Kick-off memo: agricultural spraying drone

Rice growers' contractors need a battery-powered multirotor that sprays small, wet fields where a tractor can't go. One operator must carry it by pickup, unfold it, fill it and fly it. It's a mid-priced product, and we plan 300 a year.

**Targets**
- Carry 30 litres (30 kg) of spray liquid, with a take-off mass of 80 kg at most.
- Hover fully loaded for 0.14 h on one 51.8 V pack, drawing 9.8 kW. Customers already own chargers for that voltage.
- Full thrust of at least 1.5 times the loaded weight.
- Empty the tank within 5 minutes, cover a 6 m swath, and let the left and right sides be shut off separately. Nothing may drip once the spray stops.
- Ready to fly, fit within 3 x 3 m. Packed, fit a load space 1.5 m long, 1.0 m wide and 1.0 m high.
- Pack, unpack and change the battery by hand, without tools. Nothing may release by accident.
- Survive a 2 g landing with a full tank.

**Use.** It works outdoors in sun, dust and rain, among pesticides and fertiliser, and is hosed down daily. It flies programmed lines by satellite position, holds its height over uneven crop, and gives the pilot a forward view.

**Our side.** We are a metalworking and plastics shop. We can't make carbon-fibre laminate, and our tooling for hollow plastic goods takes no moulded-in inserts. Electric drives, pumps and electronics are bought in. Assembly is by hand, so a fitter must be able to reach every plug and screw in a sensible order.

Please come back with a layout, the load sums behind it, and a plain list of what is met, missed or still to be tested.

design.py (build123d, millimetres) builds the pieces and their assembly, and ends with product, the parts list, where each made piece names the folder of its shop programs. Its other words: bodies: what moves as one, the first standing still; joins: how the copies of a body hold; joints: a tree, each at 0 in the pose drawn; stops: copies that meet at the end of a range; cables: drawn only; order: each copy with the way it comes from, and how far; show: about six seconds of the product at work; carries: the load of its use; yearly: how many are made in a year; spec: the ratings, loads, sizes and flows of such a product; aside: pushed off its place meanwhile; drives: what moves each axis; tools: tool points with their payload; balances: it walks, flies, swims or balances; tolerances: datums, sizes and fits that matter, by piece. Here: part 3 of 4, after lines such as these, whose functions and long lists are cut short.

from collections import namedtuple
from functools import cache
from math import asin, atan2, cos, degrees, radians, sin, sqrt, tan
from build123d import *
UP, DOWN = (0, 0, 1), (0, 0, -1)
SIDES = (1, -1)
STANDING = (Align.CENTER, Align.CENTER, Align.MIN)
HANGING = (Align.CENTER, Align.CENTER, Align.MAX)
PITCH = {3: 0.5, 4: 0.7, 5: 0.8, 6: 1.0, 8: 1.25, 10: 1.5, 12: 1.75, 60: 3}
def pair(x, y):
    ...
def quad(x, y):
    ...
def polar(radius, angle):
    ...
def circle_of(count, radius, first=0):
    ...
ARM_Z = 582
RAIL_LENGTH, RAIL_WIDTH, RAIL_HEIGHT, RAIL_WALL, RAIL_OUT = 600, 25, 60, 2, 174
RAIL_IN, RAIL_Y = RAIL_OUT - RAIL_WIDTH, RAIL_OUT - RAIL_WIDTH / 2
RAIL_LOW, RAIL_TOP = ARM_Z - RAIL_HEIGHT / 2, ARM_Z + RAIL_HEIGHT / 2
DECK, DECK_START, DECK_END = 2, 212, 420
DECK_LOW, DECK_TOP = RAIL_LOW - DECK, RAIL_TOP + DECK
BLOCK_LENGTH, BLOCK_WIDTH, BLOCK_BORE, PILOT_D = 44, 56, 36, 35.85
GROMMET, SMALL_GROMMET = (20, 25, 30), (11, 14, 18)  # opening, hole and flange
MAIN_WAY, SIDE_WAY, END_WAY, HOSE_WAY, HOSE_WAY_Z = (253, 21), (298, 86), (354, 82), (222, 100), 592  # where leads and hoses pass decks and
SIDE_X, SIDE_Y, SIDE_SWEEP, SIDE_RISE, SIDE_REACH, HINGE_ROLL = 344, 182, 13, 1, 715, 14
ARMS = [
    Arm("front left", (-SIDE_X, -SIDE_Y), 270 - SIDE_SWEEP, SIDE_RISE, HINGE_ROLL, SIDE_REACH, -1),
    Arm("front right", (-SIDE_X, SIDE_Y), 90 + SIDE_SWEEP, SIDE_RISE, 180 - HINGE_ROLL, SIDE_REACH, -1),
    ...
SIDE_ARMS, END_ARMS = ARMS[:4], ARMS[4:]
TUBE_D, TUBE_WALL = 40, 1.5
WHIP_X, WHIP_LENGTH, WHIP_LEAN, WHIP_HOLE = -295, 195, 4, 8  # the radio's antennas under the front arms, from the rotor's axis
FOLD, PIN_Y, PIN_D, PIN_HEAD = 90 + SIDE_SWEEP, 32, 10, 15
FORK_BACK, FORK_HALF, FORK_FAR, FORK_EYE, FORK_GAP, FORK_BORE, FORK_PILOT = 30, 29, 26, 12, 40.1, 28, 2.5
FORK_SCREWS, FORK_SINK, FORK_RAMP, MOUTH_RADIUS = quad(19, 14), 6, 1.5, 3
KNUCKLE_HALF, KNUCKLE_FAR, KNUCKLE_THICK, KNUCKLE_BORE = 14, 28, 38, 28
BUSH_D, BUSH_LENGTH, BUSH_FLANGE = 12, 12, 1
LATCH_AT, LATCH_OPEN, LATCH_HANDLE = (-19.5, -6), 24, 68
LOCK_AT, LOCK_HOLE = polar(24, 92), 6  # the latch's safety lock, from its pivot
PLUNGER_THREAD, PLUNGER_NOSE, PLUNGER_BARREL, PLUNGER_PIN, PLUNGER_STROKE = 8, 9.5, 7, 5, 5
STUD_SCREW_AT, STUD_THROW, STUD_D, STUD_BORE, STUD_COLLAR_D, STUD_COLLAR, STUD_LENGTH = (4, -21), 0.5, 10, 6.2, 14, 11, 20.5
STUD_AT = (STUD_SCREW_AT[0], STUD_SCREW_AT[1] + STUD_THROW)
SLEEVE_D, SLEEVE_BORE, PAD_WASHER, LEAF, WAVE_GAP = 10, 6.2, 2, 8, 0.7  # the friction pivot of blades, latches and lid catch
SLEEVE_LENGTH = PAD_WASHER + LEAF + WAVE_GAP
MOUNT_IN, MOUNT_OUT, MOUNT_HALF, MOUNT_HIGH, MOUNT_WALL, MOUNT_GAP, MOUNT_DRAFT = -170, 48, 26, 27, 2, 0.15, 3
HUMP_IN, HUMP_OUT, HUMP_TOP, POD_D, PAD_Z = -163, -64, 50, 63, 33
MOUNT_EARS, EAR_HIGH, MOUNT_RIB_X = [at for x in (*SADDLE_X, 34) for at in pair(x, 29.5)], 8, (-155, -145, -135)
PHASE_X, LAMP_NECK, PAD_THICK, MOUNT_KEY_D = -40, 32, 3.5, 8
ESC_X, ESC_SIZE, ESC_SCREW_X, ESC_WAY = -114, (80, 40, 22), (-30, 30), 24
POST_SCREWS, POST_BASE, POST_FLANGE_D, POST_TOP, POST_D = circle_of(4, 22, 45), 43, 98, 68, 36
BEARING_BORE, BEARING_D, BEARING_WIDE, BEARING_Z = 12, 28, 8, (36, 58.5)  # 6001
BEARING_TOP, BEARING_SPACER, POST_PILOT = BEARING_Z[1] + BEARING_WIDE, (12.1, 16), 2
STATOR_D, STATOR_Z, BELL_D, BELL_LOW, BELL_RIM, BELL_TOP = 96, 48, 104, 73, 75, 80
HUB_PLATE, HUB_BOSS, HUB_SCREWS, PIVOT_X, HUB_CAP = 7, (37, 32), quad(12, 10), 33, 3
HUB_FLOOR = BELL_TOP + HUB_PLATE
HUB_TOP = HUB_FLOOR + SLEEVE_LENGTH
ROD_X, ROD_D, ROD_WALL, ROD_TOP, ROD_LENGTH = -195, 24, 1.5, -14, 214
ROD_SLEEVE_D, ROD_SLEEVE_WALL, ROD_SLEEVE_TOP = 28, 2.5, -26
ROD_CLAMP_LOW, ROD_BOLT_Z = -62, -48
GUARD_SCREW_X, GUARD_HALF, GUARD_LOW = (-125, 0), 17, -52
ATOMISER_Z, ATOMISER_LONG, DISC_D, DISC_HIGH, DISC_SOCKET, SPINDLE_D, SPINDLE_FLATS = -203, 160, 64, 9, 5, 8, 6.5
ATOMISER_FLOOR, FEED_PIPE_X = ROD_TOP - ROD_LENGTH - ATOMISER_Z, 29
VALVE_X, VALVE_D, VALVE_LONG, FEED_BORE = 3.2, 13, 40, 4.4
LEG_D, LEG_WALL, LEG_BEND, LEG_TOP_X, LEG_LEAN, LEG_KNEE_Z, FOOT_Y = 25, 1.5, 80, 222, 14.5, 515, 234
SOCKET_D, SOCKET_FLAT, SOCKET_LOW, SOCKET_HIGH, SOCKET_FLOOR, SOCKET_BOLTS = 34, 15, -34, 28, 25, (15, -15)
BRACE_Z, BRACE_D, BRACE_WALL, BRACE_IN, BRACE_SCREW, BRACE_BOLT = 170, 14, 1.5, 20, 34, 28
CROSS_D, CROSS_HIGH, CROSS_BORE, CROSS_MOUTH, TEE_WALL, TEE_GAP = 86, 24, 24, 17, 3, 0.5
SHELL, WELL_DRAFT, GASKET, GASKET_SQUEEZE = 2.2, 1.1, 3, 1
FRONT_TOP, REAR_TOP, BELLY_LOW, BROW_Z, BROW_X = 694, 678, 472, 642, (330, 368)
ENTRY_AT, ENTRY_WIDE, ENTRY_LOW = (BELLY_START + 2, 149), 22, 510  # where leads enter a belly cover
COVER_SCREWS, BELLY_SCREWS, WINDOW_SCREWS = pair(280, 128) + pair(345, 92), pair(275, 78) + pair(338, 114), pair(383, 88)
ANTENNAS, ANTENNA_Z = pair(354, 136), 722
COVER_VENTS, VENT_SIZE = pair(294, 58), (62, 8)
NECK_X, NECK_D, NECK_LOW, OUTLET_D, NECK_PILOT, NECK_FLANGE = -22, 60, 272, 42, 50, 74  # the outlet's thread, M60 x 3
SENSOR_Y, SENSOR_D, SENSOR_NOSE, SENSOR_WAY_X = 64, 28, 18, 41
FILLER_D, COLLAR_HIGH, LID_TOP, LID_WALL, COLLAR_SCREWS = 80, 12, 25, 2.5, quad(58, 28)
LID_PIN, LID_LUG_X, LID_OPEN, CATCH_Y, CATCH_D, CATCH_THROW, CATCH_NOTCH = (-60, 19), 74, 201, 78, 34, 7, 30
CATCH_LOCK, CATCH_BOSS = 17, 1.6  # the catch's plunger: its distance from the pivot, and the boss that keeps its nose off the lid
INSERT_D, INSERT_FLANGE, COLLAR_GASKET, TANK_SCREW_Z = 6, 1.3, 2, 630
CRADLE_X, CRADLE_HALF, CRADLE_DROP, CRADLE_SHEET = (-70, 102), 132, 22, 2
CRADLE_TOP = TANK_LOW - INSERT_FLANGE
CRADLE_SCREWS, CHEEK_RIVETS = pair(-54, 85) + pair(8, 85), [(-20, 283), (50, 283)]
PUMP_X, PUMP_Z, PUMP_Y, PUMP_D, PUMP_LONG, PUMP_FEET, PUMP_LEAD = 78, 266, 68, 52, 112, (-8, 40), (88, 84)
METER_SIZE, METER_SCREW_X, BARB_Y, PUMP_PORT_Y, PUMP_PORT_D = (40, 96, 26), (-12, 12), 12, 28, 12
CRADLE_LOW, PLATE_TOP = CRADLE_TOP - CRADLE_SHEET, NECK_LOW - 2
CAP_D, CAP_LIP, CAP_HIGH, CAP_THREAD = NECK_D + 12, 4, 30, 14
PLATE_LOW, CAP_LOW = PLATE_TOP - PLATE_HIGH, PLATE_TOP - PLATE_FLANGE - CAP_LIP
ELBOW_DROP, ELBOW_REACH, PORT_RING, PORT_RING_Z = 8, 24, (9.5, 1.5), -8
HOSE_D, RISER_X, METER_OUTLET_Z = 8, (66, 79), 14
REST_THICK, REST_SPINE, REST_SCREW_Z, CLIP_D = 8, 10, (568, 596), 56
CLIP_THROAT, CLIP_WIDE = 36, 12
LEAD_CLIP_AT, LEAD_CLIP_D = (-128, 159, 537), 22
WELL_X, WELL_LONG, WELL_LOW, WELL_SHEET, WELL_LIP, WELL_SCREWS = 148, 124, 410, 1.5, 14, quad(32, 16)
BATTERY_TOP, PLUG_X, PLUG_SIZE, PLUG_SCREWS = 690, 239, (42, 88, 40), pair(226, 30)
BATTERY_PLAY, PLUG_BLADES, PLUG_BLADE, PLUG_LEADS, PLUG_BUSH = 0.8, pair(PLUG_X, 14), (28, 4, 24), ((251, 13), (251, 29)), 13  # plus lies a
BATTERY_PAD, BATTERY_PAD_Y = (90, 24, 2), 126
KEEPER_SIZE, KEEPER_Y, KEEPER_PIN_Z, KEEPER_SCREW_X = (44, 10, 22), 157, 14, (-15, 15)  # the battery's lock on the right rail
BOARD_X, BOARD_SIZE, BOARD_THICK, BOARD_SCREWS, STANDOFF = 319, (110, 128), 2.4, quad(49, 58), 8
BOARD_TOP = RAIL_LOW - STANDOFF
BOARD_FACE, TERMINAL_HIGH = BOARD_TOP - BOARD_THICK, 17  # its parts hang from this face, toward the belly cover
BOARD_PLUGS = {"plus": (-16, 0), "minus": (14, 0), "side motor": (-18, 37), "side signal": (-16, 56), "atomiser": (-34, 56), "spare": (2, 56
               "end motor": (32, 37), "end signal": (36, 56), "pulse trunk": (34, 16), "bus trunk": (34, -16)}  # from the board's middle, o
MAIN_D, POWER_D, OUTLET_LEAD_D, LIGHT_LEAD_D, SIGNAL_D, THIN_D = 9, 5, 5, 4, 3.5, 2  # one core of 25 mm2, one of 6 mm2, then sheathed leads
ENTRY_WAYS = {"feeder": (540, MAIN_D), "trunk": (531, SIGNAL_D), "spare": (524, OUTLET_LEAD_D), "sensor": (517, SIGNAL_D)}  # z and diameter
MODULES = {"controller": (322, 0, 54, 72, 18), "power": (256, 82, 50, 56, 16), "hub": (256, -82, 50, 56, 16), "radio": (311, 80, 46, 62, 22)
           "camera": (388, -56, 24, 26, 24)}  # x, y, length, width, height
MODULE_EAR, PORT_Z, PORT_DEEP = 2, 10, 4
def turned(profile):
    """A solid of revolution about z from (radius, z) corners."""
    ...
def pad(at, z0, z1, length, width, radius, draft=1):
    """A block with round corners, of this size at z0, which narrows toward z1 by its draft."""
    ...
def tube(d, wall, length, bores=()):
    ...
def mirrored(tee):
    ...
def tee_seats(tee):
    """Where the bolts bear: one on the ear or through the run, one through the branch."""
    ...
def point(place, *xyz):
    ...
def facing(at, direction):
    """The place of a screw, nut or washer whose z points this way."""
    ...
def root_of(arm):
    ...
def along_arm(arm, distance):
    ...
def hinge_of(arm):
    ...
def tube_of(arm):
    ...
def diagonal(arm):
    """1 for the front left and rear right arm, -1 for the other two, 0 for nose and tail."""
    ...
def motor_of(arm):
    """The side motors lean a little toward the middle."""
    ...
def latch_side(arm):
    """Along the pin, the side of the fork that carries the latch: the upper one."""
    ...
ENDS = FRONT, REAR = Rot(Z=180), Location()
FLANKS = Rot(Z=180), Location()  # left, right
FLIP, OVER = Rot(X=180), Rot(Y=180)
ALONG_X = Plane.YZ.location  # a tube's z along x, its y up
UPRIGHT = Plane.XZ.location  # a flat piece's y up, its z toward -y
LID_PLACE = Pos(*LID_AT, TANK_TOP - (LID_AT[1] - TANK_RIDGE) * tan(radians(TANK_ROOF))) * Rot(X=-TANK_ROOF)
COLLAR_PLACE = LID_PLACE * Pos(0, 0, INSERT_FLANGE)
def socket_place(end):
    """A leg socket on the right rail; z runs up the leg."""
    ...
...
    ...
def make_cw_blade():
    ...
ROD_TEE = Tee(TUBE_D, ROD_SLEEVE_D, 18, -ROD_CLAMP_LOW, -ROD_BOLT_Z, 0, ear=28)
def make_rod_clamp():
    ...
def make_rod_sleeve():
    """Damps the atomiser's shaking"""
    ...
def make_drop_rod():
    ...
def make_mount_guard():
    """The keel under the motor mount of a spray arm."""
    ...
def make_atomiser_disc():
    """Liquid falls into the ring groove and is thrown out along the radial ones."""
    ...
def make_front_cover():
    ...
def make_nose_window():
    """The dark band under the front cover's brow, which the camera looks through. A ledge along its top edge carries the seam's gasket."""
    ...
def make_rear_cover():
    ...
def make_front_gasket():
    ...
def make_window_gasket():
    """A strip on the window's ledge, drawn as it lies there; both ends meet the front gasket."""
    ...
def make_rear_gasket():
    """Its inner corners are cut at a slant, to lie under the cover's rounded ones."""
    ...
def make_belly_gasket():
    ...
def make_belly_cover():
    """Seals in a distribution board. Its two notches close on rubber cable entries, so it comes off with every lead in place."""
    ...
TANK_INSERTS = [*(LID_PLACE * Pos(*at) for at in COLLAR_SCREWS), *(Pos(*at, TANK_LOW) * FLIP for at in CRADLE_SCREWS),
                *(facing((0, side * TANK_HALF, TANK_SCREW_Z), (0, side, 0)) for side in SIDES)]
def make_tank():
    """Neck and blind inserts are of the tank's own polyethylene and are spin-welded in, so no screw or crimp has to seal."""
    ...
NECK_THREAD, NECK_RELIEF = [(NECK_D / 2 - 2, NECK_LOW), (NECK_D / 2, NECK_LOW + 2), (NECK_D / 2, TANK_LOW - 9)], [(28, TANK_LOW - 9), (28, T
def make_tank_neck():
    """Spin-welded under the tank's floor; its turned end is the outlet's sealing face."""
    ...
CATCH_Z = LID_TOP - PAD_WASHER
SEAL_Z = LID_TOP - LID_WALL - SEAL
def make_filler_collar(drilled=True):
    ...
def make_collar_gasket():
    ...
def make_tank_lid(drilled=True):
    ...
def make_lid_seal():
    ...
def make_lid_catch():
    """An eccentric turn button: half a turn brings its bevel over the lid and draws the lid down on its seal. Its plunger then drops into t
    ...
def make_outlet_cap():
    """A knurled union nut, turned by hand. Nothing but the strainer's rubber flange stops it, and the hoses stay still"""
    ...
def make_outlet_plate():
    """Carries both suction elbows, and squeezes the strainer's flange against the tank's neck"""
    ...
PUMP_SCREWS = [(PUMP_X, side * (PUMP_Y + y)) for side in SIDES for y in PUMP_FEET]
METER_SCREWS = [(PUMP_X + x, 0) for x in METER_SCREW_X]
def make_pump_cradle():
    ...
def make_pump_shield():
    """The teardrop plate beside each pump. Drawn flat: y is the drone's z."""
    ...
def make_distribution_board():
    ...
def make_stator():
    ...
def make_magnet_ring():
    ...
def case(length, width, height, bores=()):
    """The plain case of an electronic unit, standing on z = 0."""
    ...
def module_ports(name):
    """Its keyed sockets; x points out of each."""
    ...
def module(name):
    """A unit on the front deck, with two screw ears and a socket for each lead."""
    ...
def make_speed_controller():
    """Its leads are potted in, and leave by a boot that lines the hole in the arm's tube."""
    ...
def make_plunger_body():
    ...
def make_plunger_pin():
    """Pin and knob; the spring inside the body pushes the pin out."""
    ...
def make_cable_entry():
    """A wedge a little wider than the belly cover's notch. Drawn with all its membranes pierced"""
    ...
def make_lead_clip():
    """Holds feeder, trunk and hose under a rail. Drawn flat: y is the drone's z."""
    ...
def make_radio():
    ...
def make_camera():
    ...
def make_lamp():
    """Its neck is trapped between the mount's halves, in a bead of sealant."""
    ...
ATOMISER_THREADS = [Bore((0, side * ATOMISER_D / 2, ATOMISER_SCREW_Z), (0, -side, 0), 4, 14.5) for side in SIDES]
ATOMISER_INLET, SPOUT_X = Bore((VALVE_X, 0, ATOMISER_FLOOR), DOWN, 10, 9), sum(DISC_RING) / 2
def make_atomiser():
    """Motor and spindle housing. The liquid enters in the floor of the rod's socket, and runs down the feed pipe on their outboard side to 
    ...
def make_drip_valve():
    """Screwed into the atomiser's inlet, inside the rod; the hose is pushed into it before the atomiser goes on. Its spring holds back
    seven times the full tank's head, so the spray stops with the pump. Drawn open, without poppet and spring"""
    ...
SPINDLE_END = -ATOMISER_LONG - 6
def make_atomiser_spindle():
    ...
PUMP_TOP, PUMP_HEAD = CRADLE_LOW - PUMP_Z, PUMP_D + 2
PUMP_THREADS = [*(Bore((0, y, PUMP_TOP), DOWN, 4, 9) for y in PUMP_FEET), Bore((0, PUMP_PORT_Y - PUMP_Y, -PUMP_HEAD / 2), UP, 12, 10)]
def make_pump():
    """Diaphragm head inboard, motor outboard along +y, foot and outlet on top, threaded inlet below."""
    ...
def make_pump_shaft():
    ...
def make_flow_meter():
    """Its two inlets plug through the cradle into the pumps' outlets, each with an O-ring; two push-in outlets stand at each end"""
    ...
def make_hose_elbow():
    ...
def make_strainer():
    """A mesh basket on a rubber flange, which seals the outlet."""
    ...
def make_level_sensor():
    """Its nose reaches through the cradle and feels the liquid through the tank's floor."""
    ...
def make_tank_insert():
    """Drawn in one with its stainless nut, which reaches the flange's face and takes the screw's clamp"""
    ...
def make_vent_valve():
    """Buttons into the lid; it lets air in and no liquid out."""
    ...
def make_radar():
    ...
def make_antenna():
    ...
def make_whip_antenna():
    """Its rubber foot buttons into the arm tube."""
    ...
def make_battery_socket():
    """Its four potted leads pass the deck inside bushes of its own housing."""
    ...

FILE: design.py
def make_battery():
    """Stands in the well. The blades under its nose enter the socket, a handle is sunk in its top, and the ramp of its lug pushes the lock's pin back."""
    floor, width = WELL_LOW + WELL_SHEET + BATTERY_PAD[2], 2 * (RAIL_IN - WELL_SHEET - BATTERY_PLAY)
    lug_y, lug_z = KEEPER_Y - KEEPER_SIZE[1] / 2 - BATTERY_PLAY, RAIL_TOP + KEEPER_PIN_Z - PLUNGER_PIN / 2 - 0.5
    with BuildPart() as part:
        with BuildSketch(Plane((WELL_X, 0, floor))):
            RectangleRounded(WELL_LONG - 2 * (WELL_SHEET + BATTERY_PLAY), width, 7)
        extrude(amount=BATTERY_TOP - floor)
        fillet(part.edges().group_by(Axis.Z)[-1] + part.edges().group_by(Axis.Z)[0], 6)
        with Locations((PLUG_X - 12, 0, DECK_TOP + PLUG_SIZE[2] + 1.5)):
            add(case(PLUG_SIZE[0] + 24, PLUG_SIZE[1], 28))
        with Locations(*[(*at, DECK_TOP + PLUG_SIZE[2] + 2) for at in PLUG_BLADES]):
            Box(*PLUG_BLADE, align=HANGING)
        with Locations(*[(WELL_X + x, y, floor) for x, y in quad(WELL_SCREWS[0][0], width / 2)]):
            Box(12, 9, 205, align=STANDING, mode=Mode.SUBTRACT)
        with Locations(*[(WELL_X, side * width / 2, z) for side in SIDES for z in (632, 646, 660)]):
            Box(92, 4, 6, mode=Mode.SUBTRACT)
        add(pad((WELL_X + 14, 0), BATTERY_TOP, BATTERY_TOP - 30, 60, 130, 12, 5), mode=Mode.SUBTRACT)
        with Locations((WELL_X + 14, 0, BATTERY_TOP)):
            Box(16, 134, 9, align=HANGING)
        with BuildSketch(Plane.YZ.offset(WELL_X)):
            Polygon((width / 2, lug_z - 12), (lug_y, lug_z - 3), (lug_y, lug_z), (width / 2, lug_z), align=None)
        extrude(amount=12, both=True)
    return part.part


# ---------------------------------------------------------------- standard parts

def socket_screw(d, length, head, key):
    top = head[-1][1]
    with BuildPart() as part:
        add(turned([(0, -length), (d / 2 - 0.4, -length), (d / 2, 0.4 - length), (d / 2, 0), *head, (0, top)]))
        with BuildSketch(Plane.XY.offset(top)):
            RegularPolygon(key / 2, 6, major_radius=False)
        extrude(amount=-0.55 * top, mode=Mode.SUBTRACT)
    return part.part


def cap_screw(d, length):
    """ISO 4762"""
    radius, key = {3: (2.75, 2.5), 4: (3.5, 3), 5: (4.25, 4)}[d]
    return socket_screw(d, length, [(radius, 0), (radius, d)], key)


def button_screw(d, length):
    """ISO 7380"""
    radius, key = {3: (2.85, 2), 4: (3.8, 2.5), 5: (4.75, 3), 6: (5.25, 4)}[d]
    return socket_screw(d, length, [(radius, 0), (radius, 0.1 * d), (0.8 * radius, 0.34 * d), (0.48 * radius, 0.55 * d)], key)


def nut(d, across, high, collar=0):
    with BuildPart() as part:
        with BuildSketch():
            RegularPolygon(across / 2, 6, major_radius=False)
        extrude(amount=high)
        Cylinder(0.46 * across, high + collar, align=STANDING)
        Hole(d / 2)
    return part.part


def ring(bore, outside, thick):
    return tube(outside, (outside - bore) / 2, thick)


def dowel(d, length):
    end = d / 10
    return turned([(0, 0), (d / 2 - end, 0), (d / 2, end), (d / 2, length - end), (d / 2 - end, length), (0, length)])


def make_clinch_nut():
    return turned([(1.5, -0.9), (2.1, -0.9), (2.1, 0), (3.15, 0), (3.15, 1.5), (1.5, 1.5)])


def cable_tie(d):
    """Round a tube and the 4 mm lead beside it."""
    with BuildPart() as part:
        for less, mode in ((0, Mode.ADD), (1, Mode.SUBTRACT)):
            big, small, apart = d / 2 + 1 - less, 3.2 - less, d / 2 + 2
            tangent = 90 - degrees(asin((big - small) / apart))
            with BuildSketch():
                with BuildLine():
                    round_tube = CenterArc((0, 0), big, tangent, 360 - 2 * tangent)
                    round_lead = CenterArc((apart, 0), small, -tangent, 2 * tangent)
                    Line(round_tube @ 1, round_lead @ 0)
                    Line(round_lead @ 1, round_tube @ 0)
                make_face()
            extrude(amount=3.6, mode=mode)
    return part.part


def grommet(*sizes):
    """Drawn without its membrane"""
    opening, groove, flange = (size / 2 for size in sizes)
    return turned([(opening, -2), (flange, -2), (flange, 0), (groove, 0), (groove, DECK), (flange, DECK), (flange, DECK + 2), (opening, DECK + 2)])


def make_rivet():
    return turned([(0, -6.4), (2.4, -5.7), (3.5, -4), (2, -4), (2, 0), (3.5, 0), (2.4, 1.7), (0, 2.4)])


def make_hinge_bush():
    low = BUSH_FLANGE - BUSH_LENGTH
    return turned([(PIN_D / 2 + 0.01, low), (BUSH_D / 2 + 0.02, low), (BUSH_D / 2 + 0.02, 0), (9, 0), (9, BUSH_FLANGE - 0.4), (8.4, BUSH_FLANGE), (PIN_D / 2 + 0.01, BUSH_FLANGE)])


# ---------------------------------------------------------------- places

CORNERS = [(end, side) for side in (-1, 1) for end in SIDES]
SOCKETS = [flank * socket_place(end) for flank in FLANKS for end in SIDES]
MOTORS = [motor_of(arm) for arm in ARMS]
SPRAYERS = MOTORS[:4]
ROTORS = [motor * Rot(Z=90) for motor in MOTORS]
CHEEKS = [hinge_of(arm) * Pos(0, 0, latch_side(arm) * FORK_HALF) for arm in ARMS]
OUTWARD = [Location() if latch_side(arm) > 0 else FLIP for arm in ARMS]
FORK_SEATS = [facing((-KNUCKLE_HALF - FORK_SINK, y, z), (1, 0, 0)) for y, z in FORK_SCREWS]
PIN_PLACES = [cheek * Pos(0, PIN_Y) * out for cheek, out in zip(CHEEKS, OUTWARD)]
STUDS = [hinge_of(arm) * Pos(*STUD_AT, latch_side(arm) * KNUCKLE_THICK / 2) * Rot(Y=90 - 90 * latch_side(arm)) for arm in ARMS]
BLADE_PIVOTS = [rotor * Rot(Z=a) * Pos(PIVOT_X, 0, HUB_FLOOR) for rotor in ROTORS for a in (0, 180)]
LATCH_PIVOTS = [cheek * Pos(*LATCH_AT) * out for cheek, out in zip(CHEEKS, OUTWARD)]
CATCH_PIVOT = COLLAR_PLACE * Pos(0, CATCH_Y, CATCH_Z)
LEVER_PIVOTS = LATCH_PIVOTS + [CATCH_PIVOT]
RODS = [motor * Pos(ROD_X, 0, 0) for motor in SPRAYERS]
ROD_TEES, BRACE_TEES = [rod * UPRIGHT for rod in RODS], [tee_place(*corner) for corner in CORNERS]
ATOMISERS = [rod * Pos(0, 0, ATOMISER_Z) for rod in RODS]
DISC_Z = SPINDLE_END + DISC_SOCKET - DISC_HIGH
PUMPS = [Pos(PUMP_X, 0, PUMP_Z) * flank * Pos(0, PUMP_Y, 0) for flank in FLANKS]
SUCTION_BEARING = degrees(atan2(PUMP_PORT_Y - BARB_Y, PUMP_X - NECK_X))
TANK_ELBOWS = [Pos(NECK_X, side * BARB_Y, PLATE_LOW) * Rot(Z=side * SUCTION_BEARING) for side in (-1, 1)]
PUMP_ELBOWS = [Pos(PUMP_X, side * PUMP_PORT_Y, PUMP_Z - PUMP_HEAD / 2) * Rot(Z=180 + side * SUCTION_BEARING) for side in (-1, 1)]
BOARDS = [end * Pos(BOARD_X, 0, BOARD_TOP) for end in ENDS]
BULKHEADS = [end * BULKHEAD_PLACE * Pos(-DECK / 2, 0, ARM_Z - 0.05) * ALONG_X for end in ENDS]
KEEPER_PLACE = Pos(WELL_X, KEEPER_Y, RAIL_TOP)
PLUNGERS = [*(cheek * Pos(*LATCH_AT) * Pos(*LOCK_AT) * out * Pos(0, 0, PAD_WASHER + LEAF) for cheek, out in zip(CHEEKS, OUTWARD)),
            KEEPER_PLACE * facing(KEEPER_HOLES[0].at, (0, 1, 0)), CATCH_PIVOT * Pos(0, -CATCH_LOCK, PAD_WASHER + LEAF + CATCH_BOSS)]
HOLDERS = [tube_of(arm) * Pos(0, 0, 1) for arm in END_ARMS]
TIED_LEG = tee_place(-1, -1) * Plane((0, 0, 0), (0, -1, 0), (1, 0, 0)).location  # the radar's lead lies along z, on the side of x
TIED_BRACE = Plane((0, 0, BRACE_Z), UP, (*polar(-1, BRACE_BEARING), 0)).location
RAIL_INSERTS = [*(facing((WELL_X + x, side * RAIL_IN, ARM_Z + z), (0, -side, 0)) for side in SIDES for x, z in WELL_SCREWS),
                *(flank * facing((0, RAIL_OUT, z), (0, 1, 0)) for flank in FLANKS for z in REST_SCREW_Z), *(KEEPER_PLACE * Pos(x, 0) for x in KEEPER_SCREW_X)]
CROSS_PLACE = Pos(0, 0, BRACE_Z)
ESC_Z = HUMP_TOP - MOUNT_WALL - ESC_SIZE[2]
LARGE_WASHER = {5: (5.3, 15, 1.2), 6: (6.4, 18, 1.6)}  # ISO 7093
PIN_SPRING = (8.4, 18, 2)  # DIN 6796
BEARING_SPLIT = 17.1


def module_place(name):
    return FRONT * Pos(*MODULES[name][:2], DECK_TOP)


def each(piece, places):
    return [place * piece for place in places]


# ---------------------------------------------------------------- leads and hoses

def route(d, finish, *legs, bent_as=0):
    """A cable through the corners of each leg (body, corner, ...), bent at a little over three diameters, its own or those of a thicker one beside it."""
    stations = [(body, Vector(corner)) for body, *corners in legs for corner in corners]
    spots = [spot for _, spot in stations]
    runs = [b - a for a, b in zip(spots, spots[1:])]
    wanted = [0, *(3.3 * max(d, bent_as) * tan(radians(a.get_angle(b)) / 2) + 0.5 for a, b in zip(runs, runs[1:])), 0]
    shares = [min(1, (run.length - 0.5) / (a + b or 1)) for run, a, b in zip(runs, wanted, wanted[1:])]
    through = [(*stations[0], runs[0])]
    for k, (body, corner) in enumerate(stations[1:-1]):
        reach = wanted[k + 1] * min(shares[k:k + 2])
        through += [(body, corner - runs[k].normalized() * reach, runs[k]), (body, corner + runs[k + 1].normalized() * reach, runs[k + 1])]
    through.append((*stations[-1], runs[-1]))
    return {"d": d, "finish": finish, "through": [[body, list(spot), list(along.normalized())] for body, spot, along in through]}


def points(place, *spots):
    return [point(place, *spot) for spot in spots]


def alongside(corners, last):
    """The corners of a cable that keeps its place in a bundle, from those of the bundle's middle and its own last one."""
    spots = [last]
    for k in range(len(corners) - 2, -1, -1):
        out = (corners[k + 1] - corners[k]).normalized()
        mitre = out + (corners[k] - corners[k - 1]).normalized() if k else out
        spots.insert(0, spots[0] - out * ((spots[0] - corners[k]).dot(mitre) / out.dot(mitre)))
    return spots


BLACK, RED, HOSE = "black rubber", "red rubber", "#303032 plastic"
POLES = (("plus", 1, RED), ("minus", -1, BLACK))  # terminal, side of the battery's socket, colour
MOTOR_PLUG_PITCH, HEAVY_LEVEL, LIGHT_LEVEL = 10.9, 486, 500  # under a board, leads turn at these heights
ARM_LANES = {"plus": (7, -6.5), "minus": (7.5, -1.3), "signal": (-6, -3), "atomiser": (0, -4), "whip": (0, -9), "hose": (0, 6), "middle": (1, -4)}  # y and z in a tube
SIDE_BOW, END_BOW, HOSE_BOW = [(294, 42), (343, 42)], [(354, 24), (298, 24), (298, -26), (336, -26)], [(276, 100), (276, 44), (330, 44)]
BOW_Z = {"side": 577, "end": 595}
RAIL_LANE_Y, HOSE_LANE_Y, HOSE_DIP = 154.5, 165, 508


def board_plug(end, name, side, level, shift=0):
    """From a socket of that end's board straight down."""
    x, y = BOARD_PLUGS[name]
    return points(end, *((BOARD_X + x + shift, side * y, z) for z in (BOARD_FACE, level)))


def entry(end, side, name):
    """From under the rail through a cable entry into that end's belly cover."""
    z, d = ENTRY_WAYS[name]
    return points(end, (DECK_START - 8, side * RAIL_LANE_Y, z), (ENTRY_AT[0] - 12, side * ENTRY_AT[1], z), (ENTRY_AT[0] + 9 + 4 * d, side * ENTRY_AT[1], z))


def arm_route(arm, d, finish, in_body, lane, *at_motor, **more):
    """From corners in the body, through hinge and tube in a lane, to corners at the motor."""
    return route(d, finish, ("frame", *in_body), (f"{arm.name} arm", *points(motor_of(arm), (170 - arm.reach, *ARM_LANES[lane]), *at_motor)), **more)


def arm_cables(arm):
    """Between the decks leads and hose lie in a bow, which gives more than the 55 mm that the folding arm draws out."""
    end, side, motor, block = REAR if arm.root[0] > 0 else FRONT, diagonal(arm), motor_of(arm), -arm.reach - BLOCK_LENGTH
    kind, hole, bow, hand = ("side", SIDE_WAY, SIDE_BOW, side) if side else ("end", END_WAY, END_BOW, 1)

    def into_block(lane):
        return points(motor, (block - 12, *ARM_LANES[lane]), (block + 12, *ARM_LANES[lane]))

    def bundled(lane):
        middle = points(end, (hole[0], hand * hole[1], DECK_LOW), *((x, hand * y, BOW_Z[kind]) for x, y in (hole, *bow)))
        return alongside(middle + into_block("middle"), into_block(lane)[1])

    def lead(d, finish, plug, lane, *at_motor):
        first, *rest = bundled(lane)
        return arm_route(arm, d, finish, [*plug, Vector(first.X, first.Y, plug[-1].Z), *rest], lane, *at_motor, bent_as=POWER_D)

    def to_controller(lane, x, y):
        return (ESC_X - 55, *ARM_LANES[lane]), (ESC_X + x, y, -4), (ESC_X + x, y, ESC_Z)

    cables = [lead(POWER_D, colour, board_plug(end, f"{kind} motor", hand, HEAVY_LEVEL + 3 * sign, sign * MOTOR_PLUG_PITCH / 2), pole, *to_controller(pole, -4.5, -2.6 * sign))
              for pole, sign, colour in POLES]
    cables.append(lead(SIGNAL_D, BLACK, board_plug(end, f"{kind} signal", hand, LIGHT_LEVEL), "signal", *to_controller("signal", -2, -7.2)))
    if side:
        flank, riser, lead_x, floor = arm.root[1] / SIDE_Y, RISER_X[end is REAR], ROD_X - 6, ATOMISER_Z + ATOMISER_FLOOR
        outlet, lane_z = CRADLE_TOP + METER_OUTLET_Z, HOSE_DIP if end is REAR else LEAD_CLIP_AT[2]
        feed = [Vector(riser, flank * y, z) for y, z in ((METER_SIZE[1] / 2, outlet), (116, outlet), (HOSE_LANE_Y, lane_z))]
        dip = [] if end is REAR else [(18 - LEAD_CLIP_AT[0], HOSE_LANE_Y, lane_z), (184, HOSE_LANE_Y, HOSE_DIP)]
        corners = [*dip, (HOSE_WAY[0], HOSE_LANE_Y, HOSE_DIP), (*HOSE_WAY, HOSE_DIP), *((*at, HOSE_WAY_Z + 3) for at in (HOSE_WAY, *HOSE_BOW))]
        feed += points(end, *((x, side * y, z) for x, y, z in corners))
        cables += [lead(OUTLET_LEAD_D, BLACK, board_plug(end, "atomiser", side, LIGHT_LEVEL + 6), "atomiser", (lead_x, *ARM_LANES["atomiser"]), (lead_x, 0, floor)),
                   arm_route(arm, HOSE_D, HOSE, feed + into_block("hose"), "hose", (ROD_X + 6.2, *ARM_LANES["hose"]), (ROD_X + 6.2, 0, ROD_CLAMP_LOW),
                             (ROD_X + VALVE_X, 0, floor + VALVE_LONG + 20), (ROD_X + VALVE_X, 0, floor + VALVE_LONG - 14))]
    if side and end is FRONT:
        (x, y, _, _, high), way_at = MODULES["radio"], (MAIN_WAY[0] + 7, side * MAIN_WAY[1])
        from_radio = points(FRONT, *((x - 17, y + 20 * side, DECK_TOP + high + z) for z in (0, 12)), (*way_at, DECK_TOP + high + 12), (*way_at, BOW_Z[kind] - 6))
        cables.append(arm_route(arm, THIN_D, BLACK, from_radio + bundled("whip")[2:], "whip", (WHIP_X - 20, *ARM_LANES["whip"]), (WHIP_X, 0, -7.6), (WHIP_X, 0, 5 - TUBE_D / 2)))
    return cables


def mount_cables(arm):
    """The three phases run out of the tube's open end, and up through a grommet and a vent of the stator's post. The thin lead feeds the lamp."""
    middle = [Vector(x, 0, z) for x, z in ((ESC_X + 4, ESC_Z), (ESC_X + 4, -6), (PHASE_X, -6), (PHASE_X, STATOR_Z - 3))]
    phases = [(POWER_D, alongside(middle, middle[-1] + at)) for at in circle_of(3, 0.58 * POWER_D)]
    lamp = THIN_D, [(ESC_X - 1, 8, ESC_Z), (ESC_X - 1, 8, 4), (0, 8, 4), (MOUNT_OUT - 7, 0, 0)]
    return [route(d, BLACK, (f"{arm.name} arm", *points(motor_of(arm), *corners))) for d, corners in (*phases, lamp)]


def main_cables():
    """Both terminals stand on a board's centre line, so each pole keeps to its own side of the drone: red on the right, black on the left."""
    cables, lug = [], BOARD_FACE - TERMINAL_HIGH
    for pole, side, colour in POLES:
        terminal = BOARD_X + BOARD_PLUGS[pole][0]
        inner, outer = ([(x, side * y, DECK_TOP), (x, side * y, DECK_TOP - 14), *((MAIN_WAY[0], side * (MAIN_WAY[1] + shift), z) for z in (ARM_Z - 10, lug))]
                        for (x, y), shift in zip(PLUG_LEADS, (-4.8, 4.6)))

        def to_terminal(end, hand):
            return points(end, (terminal - 12, hand * (terminal - MAIN_WAY[0]) / 4, lug), (terminal, 0, lug))

        cables += [route(MAIN_D, colour, ("frame", *inner, *to_terminal(REAR, side))),
                   route(MAIN_D, colour, ("frame", *outer, (MAIN_WAY[0], side * 70, lug), *reversed(entry(REAR, side, "feeder")), *entry(FRONT, -side, "feeder"),
                                          *points(FRONT, (256, -side * 62, lug), (272, -side * 26, lug)), *to_terminal(FRONT, -side)))]
    return cables

def spray_cables():
    """Suction hoses, and the leads of pumps, flow meter, level sensor and radar."""
    def to_board(end, side, name):
        plug = board_plug(end, name, side, LIGHT_LEVEL - 6 * (name == "sensor"))
        return [*entry(end, side, name), point(end, BOARD_X, side * 108, plug[1].Z), *reversed(plug)]

    def up_the_tank(side, name, x, y, top_x):
        return [(x, side * y, 400), (top_x, side * (RAIL_LANE_Y + 3), ENTRY_WAYS[name][0]), *to_board(REAR, side, name)]

    barb = [(ELBOW_REACH + x, 0, -ELBOW_DROP) for x in (0, 12.5)]
    suction = [route(13, HOSE, ("frame", *points(tank, *barb), *points(pump, *reversed(barb)))) for tank, pump in zip(TANK_ELBOWS, PUMP_ELBOWS)]  # 10 mm bore
    pumps = [route(OUTLET_LEAD_D, BLACK, ("frame", *((PUMP_LEAD[0], side * PUMP_LEAD[1], z) for z in (CRADLE_LOW, 325)), *up_the_tank(side, "spare", 80, 122, 68))) for side in SIDES]
    meter = [(PUMP_X, -36, CRADLE_TOP + METER_SIZE[2] + z) for z in (0, 15)]
    sensor = [(x, SENSOR_Y, z) for x, z in ((NECK_X + SENSOR_D / 2, 290), (SENSOR_WAY_X - 7, 290), (SENSOR_WAY_X + 17, 308), (76, 345))]
    beside_leg = points(TIED_LEG, (LEG_D / 2 + 2, 0, 40), (LEG_D / 2 + 2, 0, 350))
    over_brace = [Vector(*polar(r, BRACE_BEARING + 180), BRACE_Z + z) for r, z in ((0, -CROSS_HIGH / 2), (0, 21), (55, 21), (90, BRACE_D / 2 + 2), (BRACE_REACH - 50, BRACE_D / 2 + 2))]
    return [*suction, *pumps, *(route(SIGNAL_D, BLACK, ("frame", *start, *up_the_tank(side, "sensor", 82, 114, 76))) for start, side in ((meter, -1), (sensor, 1))),
            route(LIGHT_LEAD_D, BLACK, ("frame", *over_brace, *beside_leg, *points(FRONT, (200, 178, 522), (200, ENTRY_AT[1], ENTRY_WAYS["spare"][0])), *to_board(FRONT, 1, "spare")[2:]))]


def deck_cables():
    """Under the front cover, and the trunks from there to both boards."""
    def port(name, k, out=6):
        return points(module_place(name) * module_ports(name)[k], (-PORT_DEEP, 0, 0), (out, 0, 0))

    def link(start, finish, *between):
        return route(3, BLACK, ("frame", *start, *points(FRONT, *((*at, DECK_TOP + PORT_Z) for at in between)), *reversed(finish)))

    def down(side, x, y, level):
        return points(FRONT, *((MAIN_WAY[0] + x, side * MAIN_WAY[1] + y, z) for z in (DECK_TOP + PORT_Z, level)))

    cables = [link(port("power", 1), port("controller", 0), (272, 27)), link(port("hub", 2), port("controller", 3), (272, -27)),
              link(port("controller", 4, 10), port("radio", 0, 25)), link(port("camera", 0, 8), port("radio", 1, 34)),
              route(LIGHT_LEAD_D, BLACK, ("frame", *port("power", 0), *down(1, -5, 1, 480), point(FRONT, BOARD_X, -20, 480), *reversed(board_plug(FRONT, "spare", -1, 480))))]
    for k, (x, y) in enumerate(ANTENNAS):
        socket = port("controller", 5 + k, 11)
        cables.append(route(3, BLACK, ("frame", *points(FRONT, (x, y, ANTENNA_Z - 12), (x, y, 650), (360, 0.7 * y, 650)), Vector(socket[1].X, socket[1].Y, 650), *reversed(socket))))
    for name, ports, side, spots, level in (("pulse trunk", [port("controller", k) for k in (2, 1)], 1, ((0, -5), (0, 4)), LIGHT_LEVEL + 7),
                                            ("bus trunk", [port("hub", k) for k in (1, 0)], -1, ((2, 1), (-4, 1)), LIGHT_LEVEL - 12)):
        plug = board_plug(REAR, name, 1, level)
        cables += [route(SIGNAL_D, BLACK, ("frame", *ports[0], *down(side, *spots[0], LIGHT_LEVEL), *reversed(board_plug(FRONT, name, 1, LIGHT_LEVEL)))),
                   route(SIGNAL_D, BLACK, ("frame", *ports[1], *down(side, *spots[1], LIGHT_LEVEL + 8), point(FRONT, 252, side * 100, LIGHT_LEVEL + 12), *reversed(entry(FRONT, side, "trunk")),
                                           *entry(REAR, -side, "trunk"), (312, -side * 125, ENTRY_WAYS["trunk"][0]), *((312, -side * y, level) for y in (80, 20)), *reversed(plug)))]
    return cables


if __name__ == "__main__":
    nut4, nut5 = nut(4, 7, 3.2, 1.8), nut(5, 8, 4.7, 1.5)
    assembly = Compound(children=[
        *each(make_side_rail(), [f * Pos(0, RAIL_Y, ARM_Z) for f in FLANKS]),  # Side rail
        *each(make_lower_deck(), [e * Pos(0, 0, DECK_LOW) for e in ENDS]),  # Lower deck
        FRONT * Pos(0, 0, RAIL_TOP) * make_front_deck(),  # Front deck-1
        REAR * Pos(0, 0, RAIL_TOP) * make_rear_deck(),  # Rear deck-1
        *each(make_bulkhead(), BULKHEADS),  # Bulkhead
        *each(make_cheek_panel(), [e * p * Pos(-DECK / 2, 0, ARM_Z - 0.05) * ALONG_X for e in ENDS for p in PANEL_PLACES]),  # Cheek panel
        *each(make_left_root_block(), map(root_of, SIDE_ARMS[::2])),  # Left root block
        *each(make_right_root_block(), map(root_of, SIDE_ARMS[1::2])),  # Right root block
        *each(make_end_root_block(), map(root_of, END_ARMS)),  # End root block
        *each(button_screw(5, 10), [e * Pos(*at, z) * turn for z, turn in ((DECK_LOW, FLIP), (DECK_TOP, Location())) for e in ENDS for at in DECK_SCREWS]),  # Deck screw, thread lock
        *each(make_rail_spacer(), [e * Pos(*at, RAIL_LOW + RAIL_WALL) for e in ENDS for at in RAIL_BOLTS]),  # Rail spacer
        *each(cap_screw(5, 75), [e * Pos(*at, DECK_TOP) for e in ENDS for at in RAIL_BOLTS]),  # Rail bolt
        *each(nut5, [e * Pos(*at, DECK_LOW) * FLIP for e in ENDS for at in RAIL_BOLTS]),  # Rail nut
        *each(make_clinch_nut(), [*(e * Pos(*at, RAIL_LOW) for e in ENDS for at in BELLY_SCREWS), *(REAR * Pos(*at, RAIL_TOP) * FLIP for at in COVER_SCREWS),
                                  *(FRONT * Pos(*at, RAIL_TOP) * FLIP for at in COVER_SCREWS + WINDOW_SCREWS + MODULE_SCREWS)]),  # Clinch nut
        *each(grommet(*GROMMET), [*(e * Pos(*at, DECK_LOW) for e in ENDS for at in LOWER_WAYS), *(FRONT * Pos(*at, RAIL_TOP) for at in pair(*MAIN_WAY)),
                                  *(b * Pos(*at) for b in BULKHEADS for at in BULKHEAD_WAYS)]),  # Grommet
        *each(grommet(*SMALL_GROMMET), [*(m * Pos(PHASE_X, 0, MOUNT_HIGH - MOUNT_WALL) for m in MOTORS), *(e * Pos(*at, DECK_LOW) for e in ENDS for at in pair(*HOSE_WAY))]),  # Small grommet
        *each(ring(3, 4.2, STANDOFF), [b * Pos(*at, STANDOFF) * FLIP for b in BOARDS for at in BOARD_SCREWS]),  # Standoff
        *each(make_distribution_board(), [b * FLIP for b in BOARDS]),  # Distribution board
        *each(button_screw(3, 8), [b * Pos(*at, -BOARD_THICK) * FLIP for b in BOARDS for at in BOARD_SCREWS]),  # Board screw
        Pos(WELL_X, 0, WELL_LOW) * make_battery_well(),  # Battery well-1
        *each(ring(4, INSERT_D, 10), [at * FLIP for at in RAIL_INSERTS]),  # Rail insert
        *each(button_screw(4, 10), [at * Pos(0, 0, WELL_SHEET) for at in RAIL_INSERTS[:8]]),  # Well screw
        Location() * make_battery(),  # Battery-1
        *each(make_battery_pad(), [Pos(*at, WELL_LOW + WELL_SHEET) for at in pair(WELL_X, BATTERY_PAD_Y)]),  # Battery pad
        KEEPER_PLACE * make_battery_keeper(),  # Battery keeper-1
        *each(cap_screw(4, 30), [at * Pos(0, 0, KEEPER_SIZE[2]) for at in RAIL_INSERTS[12:]]),  # Keeper screw
        *each(make_lead_clip(), [Pos(*at, LEAD_CLIP_AT[2]) * ALONG_X for at in pair(*LEAD_CLIP_AT[:2])]),  # Lead clip
        Pos(PLUG_X, 0, DECK_TOP) * make_battery_socket(),  # Battery socket-1
        *each(button_screw(4, 10), [Pos(*at, RAIL_TOP) * FLIP for at in PLUG_SCREWS]),  # Socket screw
        *each(make_arm_rest(), [f * Pos(-REST_THICK / 2, 0, 0) * ALONG_X for f in FLANKS]),  # Arm rest
        *each(make_arm_clip(), [f * Pos(-CLIP_WIDE / 2, *at) * ALONG_X for f in FLANKS for at in CLIPS]),  # Arm clip
        *each(button_screw(4, 20), [at * Pos(0, 0, REST_SPINE) for at in RAIL_INSERTS[8:12]]),  # Rest screw
        *each(button_screw(4, 20), [f * facing((0, RAIL_OUT + REST_SPINE, TANK_SCREW_Z), (0, 1, 0)) for f in FLANKS]),  # Tank screw
        *each(make_landing_loop(), FLANKS),  # Landing loop
        *each(make_foot_pad(), [f * at for f in FLANKS for at in foot_places()]),  # Foot pad
        *each(make_leg_socket(), SOCKETS),  # Leg socket
        *each(make_leg_spacer(), [s * facing((0, -SOCKET_FLAT, z), (0, -1, 0)) for s in SOCKETS for z in SOCKET_BOLTS]),  # Leg spacer
        *each(cap_screw(5, 65), [s * facing((0, SOCKET_FLAT, z), (0, 1, 0)) for s in SOCKETS for z in SOCKET_BOLTS]),  # Leg bolt
        *each(nut5, [s * facing((0, -SOCKET_FLAT - RAIL_WIDTH, z), (0, -1, 0)) for s in SOCKETS for z in SOCKET_BOLTS]),  # Leg nut
        *each(make_left_brace_tee(), BRACE_TEES),  # Left brace tee
        *each(make_right_brace_tee(), [t * OVER for t in BRACE_TEES]),  # Right brace tee
        *each(make_brace(), [brace_place(*c) for c in CORNERS]),  # Brace
        *each(cap_screw(4, 40), [t * tee_seats(BRACE_TEE)[0] for t in BRACE_TEES]),  # Tee bolt
        *each(cap_screw(4, 30), [t * tee_seats(BRACE_TEE)[1] for t in BRACE_TEES]),  # Brace bolt
        *each(nut4, [t * OVER * seat for t in BRACE_TEES for seat in tee_seats(mirrored(BRACE_TEE))]),  # Brace nut
        CROSS_PLACE * make_brace_cross(),  # Brace cross-1
        CROSS_PLACE * Pos(0, 0, -CROSS_HIGH / 2) * make_radar(),  # Height radar-1
        *each(cap_screw(4, 30), [CROSS_PLACE * Pos(*at, CROSS_HIGH / 2) for at in RADAR_SCREWS]),  # Radar screw
        *each(cable_tie(BRACE_D), [TIED_BRACE * Pos(0, 0, z) for z in (120, 270)]),  # Brace tie
        *each(cable_tie(LEG_D), [TIED_LEG * Pos(0, 0, z) for z in (80, 280)]),  # Leg tie
        FRONT * make_front_cover(),  # Front cover-1
        FRONT * make_nose_window(),  # Nose window-1
        FRONT * make_window_gasket(),  # Window gasket-1
        FRONT * Pos(0, 0, DECK_TOP) * make_front_gasket(),  # Front gasket-1
        REAR * make_rear_cover(),  # Rear cover-1
        REAR * Pos(0, 0, DECK_TOP) * make_rear_gasket(),  # Rear gasket-1
        *each(make_belly_cover(), ENDS),  # Belly cover
        *each(make_belly_gasket(), [e * Pos(0, 0, DECK_LOW - GASKET) for e in ENDS]),  # Belly gasket
        *each(make_cable_entry(), [e * Pos(*at) for e in ENDS for at in pair(*ENTRY_AT)]),  # Cable entry
        *each(button_screw(3, 8), [*(e * Pos(*at, DECK_LOW - SHELL) * FLIP for e in ENDS for at in BELLY_SCREWS), *(e * Pos(*at, DECK_TOP + SHELL) for e in ENDS for at in COVER_SCREWS),
                                   *(FRONT * Pos(*at, DECK_TOP + SHELL) for at in WINDOW_SCREWS)]),  # Cover screw
        *each(Box(VENT_SIZE[0] + 8, VENT_SIZE[1] + 8, 1), [*(FRONT * Pos(*at, FRONT_TOP - SHELL - 0.5) for at in COVER_VENTS),
                                                           *(e * Pos(BOARD_X, 0, BELLY_LOW + SHELL + 0.5) * Rot(Z=90) for e in ENDS)]),  # Vent membrane
        *each(make_antenna(), [FRONT * Pos(*at, ANTENNA_Z) for at in ANTENNAS]),  # Antenna
        *each(nut(12, 18, 6), [FRONT * Pos(*at, ANTENNA_Z - SHELL) * FLIP for at in ANTENNAS]),  # Antenna nut
        module_place("controller") * module("controller"),  # Flight controller-1
        module_place("power") * module("power"),  # Power module-1
        module_place("hub") * module("hub"),  # Bus hub-1
        module_place("radio") * make_radio(),  # Radio-1
        module_place("camera") * make_camera(),  # Camera-1
        *each(button_screw(3, 8), [FRONT * Pos(*at, DECK_TOP + MODULE_EAR) for at in MODULE_SCREWS]),  # Module screw
        *each(make_fork(), map(hinge_of, ARMS)),  # Fork
        *each(make_root_stub(), [along_arm(a, 0) * Rot(X=a.roll) * ALONG_X for a in END_ARMS]),  # Root stub
        *each(cap_screw(5, 20), [hinge_of(a) * seat for a in SIDE_ARMS for seat in FORK_SEATS]),  # Fork screw
        *each(cap_screw(5, 70), [hinge_of(a) * seat for a in END_ARMS for seat in FORK_SEATS]),  # Stub screw
        *each(make_knuckle(), map(hinge_of, ARMS)),  # Knuckle
        *each(make_hinge_bush(), [hinge_of(a) * facing((0, PIN_Y, s * KNUCKLE_THICK / 2), (0, 0, s)) for a in ARMS for s in SIDES]),  # Hinge bush
        *each(make_hinge_pin(), PIN_PLACES),  # Hinge pin
        *each(ring(*PIN_SPRING), [p * Pos(0, 0, -2 * FORK_HALF) * FLIP for p in PIN_PLACES]),  # Pin disc spring
        *each(nut(8, 13, 6.8, 2.4), [p * Pos(0, 0, -2 * FORK_HALF - PIN_SPRING[2]) * FLIP for p in PIN_PLACES]),  # Pin nut
        *each(make_latch_stud(), STUDS),  # Latch stud
        *each(button_screw(6, 30), [s * Pos(0, -STUD_THROW, STUD_LENGTH) for s in STUDS]),  # Stud screw, thread lock
        *each(make_latch(), [c * Pos(*LATCH_AT, latch_side(a) * (PAD_WASHER + LEAF / 2) - LEAF / 2) for a, c in zip(ARMS, CHEEKS)]),  # Latch
        *each(make_plunger_body(), PLUNGERS),  # Plunger body
        *each(make_plunger_pin(), PLUNGERS),  # Plunger pin
        *each(make_pivot_sleeve(), BLADE_PIVOTS + LEVER_PIVOTS),  # Pivot sleeve
        *each(ring(10.5, 20, PAD_WASHER), BLADE_PIVOTS + LEVER_PIVOTS),  # Friction washer
        *each(ring(10.5, 20, WAVE_GAP + 0.1), [p * Pos(0, 0, PAD_WASHER + LEAF - 0.1) for p in BLADE_PIVOTS + LEVER_PIVOTS]),  # Wave spring
        *each(ring(*LARGE_WASHER[6]), [p * Pos(0, 0, SLEEVE_LENGTH) for p in LEVER_PIVOTS]),  # Pivot washer
        *each(button_screw(6, 20), [p * Pos(0, 0, SLEEVE_LENGTH + t) for ps, t in ((BLADE_PIVOTS, HUB_CAP), (LEVER_PIVOTS, LARGE_WASHER[6][2])) for p in ps]),  # Pivot screw, thread lock
        *each(make_long_arm_tube_a(), map(tube_of, SIDE_ARMS[::3])),  # Long arm tube A
        *each(make_long_arm_tube_b(), map(tube_of, SIDE_ARMS[1:3])),  # Long arm tube B
        *each(make_short_arm_tube(), map(tube_of, END_ARMS)),  # Short arm tube
        *each(make_blade_holder(), HOLDERS),  # Blade holder
        *each(button_screw(4, 6), [tube_of(a) * facing(h.at, -Vector(h.along)) for a in ARMS for h in arm_tube_holes(a)[:2]]),  # Tube screw
        *each(make_whip_antenna(), [m * Pos(WHIP_X, 0, -TUBE_D / 2) for m in MOTORS[:2]]),  # Whip antenna
        *each(make_upper_mount(), MOTORS),  # Upper mount
        *each(make_lower_mount(), [m * FLIP for m in MOTORS]),  # Lower mount
        *each(cap_screw(4, 16), [m * Pos(*at, -EAR_HIGH) * FLIP for m in MOTORS for at in MOUNT_EARS]),  # Mount screw
        *each(make_speed_controller(), [m * Pos(ESC_X, 0, ESC_Z) for m in MOTORS]),  # Speed controller
        *each(button_screw(3, 8), [m * Pos(ESC_X + x, 0, HUMP_TOP) for m in MOTORS for x in ESC_SCREW_X]),  # Controller screw
        *each(make_lamp(), [m * Pos(MOUNT_OUT, 0, 0) * ALONG_X for m in MOTORS[:2]]),  # Red lamp
        *each(make_lamp(), [m * Pos(MOUNT_OUT, 0, 0) * ALONG_X for m in MOTORS[2:]]),  # Green lamp
        *each(make_stator_post(), MOTORS),  # Stator post
        *each(cap_screw(4, 10), [m * Pos(*at, PAD_Z - PAD_THICK) * FLIP for m in MOTORS for at in POST_SCREWS]),  # Motor screw, thread lock
        *each(make_stator(), MOTORS),  # Motor stator
        *each(make_magnet_ring(), ROTORS),  # Motor rotor
        *each(ring(BEARING_SPLIT + 0.2, BEARING_D, BEARING_WIDE), [m * Pos(0, 0, z) for m in MOTORS for z in BEARING_Z]),  # Bearing outer ring
        *each(ring(BEARING_BORE, BEARING_SPLIT, BEARING_WIDE), [m * Pos(0, 0, z) for m in MOTORS for z in BEARING_Z]),  # Bearing inner ring
        *each(make_bearing_spacer(), [r * Pos(0, 0, BEARING_Z[0] + BEARING_WIDE) for r in ROTORS]),  # Bearing spacer
        *each(ring(22, 27, BEARING_Z[0] - PAD_Z - POST_PILOT + 0.1), [m * Pos(0, 0, PAD_Z + POST_PILOT) for m in MOTORS]),  # Preload spring
        *each(make_motor_shaft(), ROTORS),  # Motor shaft
        *each(ring(*LARGE_WASHER[5]), [r * Pos(0, 0, BEARING_Z[0]) * FLIP for r in ROTORS]),  # Shaft washer
        *each(button_screw(5, 10), [r * Pos(0, 0, BEARING_Z[0] - LARGE_WASHER[5][2]) * FLIP for r in ROTORS]),  # Shaft screw, thread lock
        *each(make_motor_bell(), ROTORS),  # Motor bell
        *each(make_propeller_hub(), [r * Pos(0, 0, BELL_TOP) for r in ROTORS]),  # Propeller hub
        *each(make_hub_plate(), [r * Pos(0, 0, HUB_TOP) for r in ROTORS]),  # Hub plate
        *each(cap_screw(4, 30), [r * Pos(*at, HUB_TOP + HUB_CAP) for r in ROTORS for at in HUB_SCREWS]),  # Hub screw, thread lock
        *each(make_ccw_blade(), [p * Pos(0, 0, PAD_WASHER + LEAF / 2) for k, p in enumerate(BLADE_PIVOTS) if ARMS[k // 2].spin > 0]),  # CCW blade
        *each(make_cw_blade(), [p * Pos(0, 0, PAD_WASHER + LEAF / 2) for k, p in enumerate(BLADE_PIVOTS) if ARMS[k // 2].spin < 0]),  # CW blade
        *each(make_mount_guard(), SPRAYERS),  # Mount guard
        *each(cap_screw(4, 8), [m * Pos(x, 0, -MOUNT_HIGH - SHELL) * FLIP for m in SPRAYERS for x in GUARD_SCREW_X]),  # Guard screw
        *each(make_rod_clamp(), [t * half for t in ROD_TEES for half in (Location(), OVER)]),  # Rod clamp
        *each(cap_screw(4, 16), [t * tee_seats(ROD_TEE)[0] for t in ROD_TEES]),  # Ear bolt
        *each(cap_screw(4, 45), [t * tee_seats(ROD_TEE)[1] for t in ROD_TEES]),  # Rod bolt
        *each(nut4, [t * OVER * seat for t in ROD_TEES for seat in tee_seats(ROD_TEE)]),  # Rod nut
        *each(make_rod_sleeve(), [r * Pos(0, 0, ROD_SLEEVE_TOP) * FLIP for r in RODS]),  # Rod sleeve
        *each(make_drop_rod(), [r * Pos(0, 0, ROD_TOP) * FLIP for r in RODS]),  # Drop rod
        *each(make_atomiser(), ATOMISERS),  # Atomiser motor
        *each(make_drip_valve(), [a * Pos(ATOMISER_INLET.at) for a in ATOMISERS]),  # Anti-drip valve
        *each(button_screw(4, 16), [a * facing(h.at, -Vector(h.along)) for a in ATOMISERS for h in ATOMISER_THREADS]),  # Atomiser screw
        *each(make_atomiser_spindle(), ATOMISERS),  # Atomiser spindle
        *each(make_atomiser_disc(), [a * Pos(0, 0, DISC_Z) for a in ATOMISERS]),  # Atomiser disc
        *each(button_screw(4, 10), [a * Pos(0, 0, DISC_Z) * FLIP for a in ATOMISERS]),  # Disc screw, thread lock
        Location() * make_tank(),  # Tank-1
        *each(make_tank_insert(), TANK_INSERTS),  # Tank insert
        Pos(NECK_X, 0) * make_tank_neck(),  # Tank neck-1
        Pos(NECK_X, SENSOR_Y, CRADLE_LOW) * make_level_sensor(),  # Level sensor-1
        LID_PLACE * make_collar_gasket(),  # Collar gasket-1
        COLLAR_PLACE * make_filler_collar(),  # Filler collar-1
        *each(button_screw(4, 10), [COLLAR_PLACE * Pos(*at, LID_WALL) for at in COLLAR_SCREWS]),  # Collar screw
        CATCH_PIVOT * turned([(3, -10), (3.5, -10), (3.5, 0), (3, 0)]),  # Catch insert-1
        COLLAR_PLACE * make_tank_lid(),  # Tank lid-1
        COLLAR_PLACE * Pos(0, 0, SEAL_Z) * make_lid_seal(),  # Lid seal-1
        COLLAR_PLACE * Pos(0, 0, LID_TOP) * make_vent_valve(),  # Vent valve-1
        *each(dowel(3, 10), [COLLAR_PLACE * facing((s * (LID_LUG_X + 6.5), *LID_PIN), (-s, 0, 0)) for s in SIDES]),  # Lid pin
        CATCH_PIVOT * Pos(0, -CATCH_THROW, PAD_WASHER) * make_lid_catch(),  # Lid catch-1
        Pos(NECK_X, 0, PLATE_TOP) * make_strainer(),  # Strainer-1
        Pos(NECK_X, 0, PLATE_LOW) * make_outlet_plate(),  # Outlet plate-1
        Pos(NECK_X, 0, CAP_LOW) * make_outlet_cap(),  # Outlet cap-1
        *each(make_hose_elbow(), TANK_ELBOWS + PUMP_ELBOWS),  # Hose elbow
        Location() * make_pump_cradle(),  # Pump cradle-1
        *each(button_screw(4, 10), [Pos(*at, CRADLE_LOW) * FLIP for at in CRADLE_SCREWS + METER_SCREWS] + [Pos(*at, CRADLE_TOP) for at in PUMP_SCREWS]),  # Cradle screw
        *each(make_pump_shield(), [Pos(0, y, 0) * UPRIGHT for y in (-CRADLE_HALF, CRADLE_HALF + CRADLE_SHEET)]),  # Pump shield
        *each(make_rivet(), [facing((x, s * (CRADLE_HALF + CRADLE_SHEET), z), (0, s, 0)) for s in (-1, 1) for x, z in CHEEK_RIVETS]),  # Shield rivet
        *each(make_pump(), PUMPS),  # Pump
        *each(make_pump_shaft(), PUMPS),  # Pump shaft
        Pos(PUMP_X, 0, CRADLE_TOP) * make_flow_meter(),  # Flow meter-1
        *each(Torus(sum(PORT_RING) / 2, PORT_RING[1] / 2), [Pos(*at, CRADLE_TOP + PORT_RING_Z) for at in pair(PUMP_X, PUMP_PORT_Y)]),  # Port O-ring
    ])


# ---------------------------------------------------------------- the product

def nth(name, k=0, per=1):
    """The k-th set of per copies of a piece."""
    return [f"{name}-{k * per + i + 1}" for i in range(per)]


def one(name, k=0):
    return nth(name, k)[0]


def all_of(name, count):
    return nth(name, 0, count)


def made(material, finish, *names, **more):
    return {name: {"folder": name.lower().replace(" ", "_"), "material": material, "finish": finish, **more} for name in names}


def bought(what, *names, **more):
    return {name: {"bought": what, **more} for name in names}


def unit(what, name, grams, finish="black plastic", **more):
    return bought(what, name, grams=grams, finish=finish, **more)


def screws(what, *names):
    # Every screw that has no lock nut goes in with thread lock or a nylon patch, whether its name says so or not
    return bought(what, *names, material="stainless steel 304", finish="blackened steel")


def tapped(bores):
    return [{"male": False, "d": b.d, "pitch": PITCH[b.d], "from": list(b.at), "to": list(Vector(b.at) + Vector(b.along) * b.depth)} for b in bores]


def thread(male, d, z0, z1):
    return [{"male": male, "d": d, "pitch": PITCH[d], "from": [0, 0, z0], "to": [0, 0, z1]}]


ANODISED, POWDER, ORANGE = "#1c1c1e anodised", "#1c1c1e paint", "#f28a1c plastic"

MOTOR = "frameless brushless outrunner motor 9620, 100 rpm/V, 52 V, 4 N m rated, 10 N m peak, sensorless"
ATOMISER = "centrifugal atomiser with brushless motor, 36-80 V 150 W, 16000 rpm, IP55, CAN, M10 inlet"
PUMP = "diaphragm pump with brushless motor, 52 V 60 W, 4 L/min, CAN"
BLADE = "carbon-fibre nylon folding blade for a 36 inch propeller, 4500 rpm, balanced in pairs"
PLUNGER = "stainless indexing plunger M8 with pull knob, 5 mm pin, 5 mm stroke, spring 8 to 20 N"
PIECES = {
    **made("aluminium 6061-T6", ANODISED, "Side rail", "Rail spacer", "Lower deck", "Front deck", "Rear deck", "Bulkhead", "Cheek panel", "Left root block",
           "Right root block", "End root block", "Root stub", "Arm rest", "Leg spacer", "Leg socket", "Brace", "Fork", "Knuckle", "Stator post", "Motor bell",
           "Propeller hub", "Hub plate", "Drop rod", "Battery keeper"),
    **made("aluminium 6061-T6", "#2c2c2e anodised", "Long arm tube A", "Long arm tube B", "Short arm tube"),
    **made("aluminium 6061-T6", "#f28a1c anodised", "Latch"),
    **made("aluminium 6061-T6", POWDER, "Landing loop"),
    **made("aluminium 5052-H32", "#3c3c3e paint", "Battery well", "Pump cradle", "Pump shield"),
    **made("aluminium A380", POWDER, "Upper mount", "Lower mount"),
    **made("stainless steel 303", "stainless steel", "Motor shaft", "Pivot sleeve", "Bearing spacer"),
    **made("stainless steel 420", "stainless steel", "Latch stud"),
    **made("stainless steel 420", "stainless steel", "Hinge pin", threads=thread(True, 8, PIN_THREAD[0][1], PIN_THREAD[-1][1])),
    **made("PA6-GF30", "black plastic", "Rod clamp", "Left brace tee", "Right brace tee", "Mount guard"),
    **made("acetal (POM)", "black plastic", "Brace cross", "Atomiser disc", "Lid catch", "Outlet plate"),
    **made("acetal (POM)", "black plastic", "Outlet cap", threads=thread(False, NECK_D, CAP_HIGH, CAP_HIGH - CAP_THREAD)),
    **made("ASA", ORANGE, "Front cover", "Rear cover"),
    **made("ASA", "black plastic", "Belly cover"),
    **made("PC", "#202024 plastic", "Nose window"),
    **made("HDPE", "white plastic", "Tank"),
    **made("HDPE", "white plastic", "Tank neck", threads=thread(True, NECK_D, NECK_LOW, NECK_THREAD[-1][1])),
    **made("PP", "black plastic", "Filler collar"),
    **made("PP", "#8a8488 plastic", "Tank lid"),
    **made("rubber EPDM", "black rubber", "Arm clip", "Battery pad"),
    **made("foam", "black rubber", "Front gasket", "Window gasket", "Rear gasket", "Belly gasket", "Collar gasket", "Lid seal", "Blade holder"),  # closed-cell EPDM sponge
    **made("silicone", "black rubber", "Rod sleeve"),
    **made("FR4", "black plastic", "Distribution board"),  # lacquered against spray after soldering
    **unit(MOTOR, "Motor stator", 520, "copper"),
    **unit(MOTOR, "Motor rotor", 220, "blackened steel"),
    **unit(ATOMISER, "Atomiser motor", 360, threads=tapped([*ATOMISER_THREADS, ATOMISER_INLET])),
    **unit(ATOMISER, "Atomiser spindle", 45, "stainless steel", threads=thread(False, 4, SPINDLE_END, SPINDLE_END + 10)),
    **unit(PUMP, "Pump", 350, threads=tapped(PUMP_THREADS)),
    **unit(PUMP, "Pump shaft", 40, "blackened steel"),
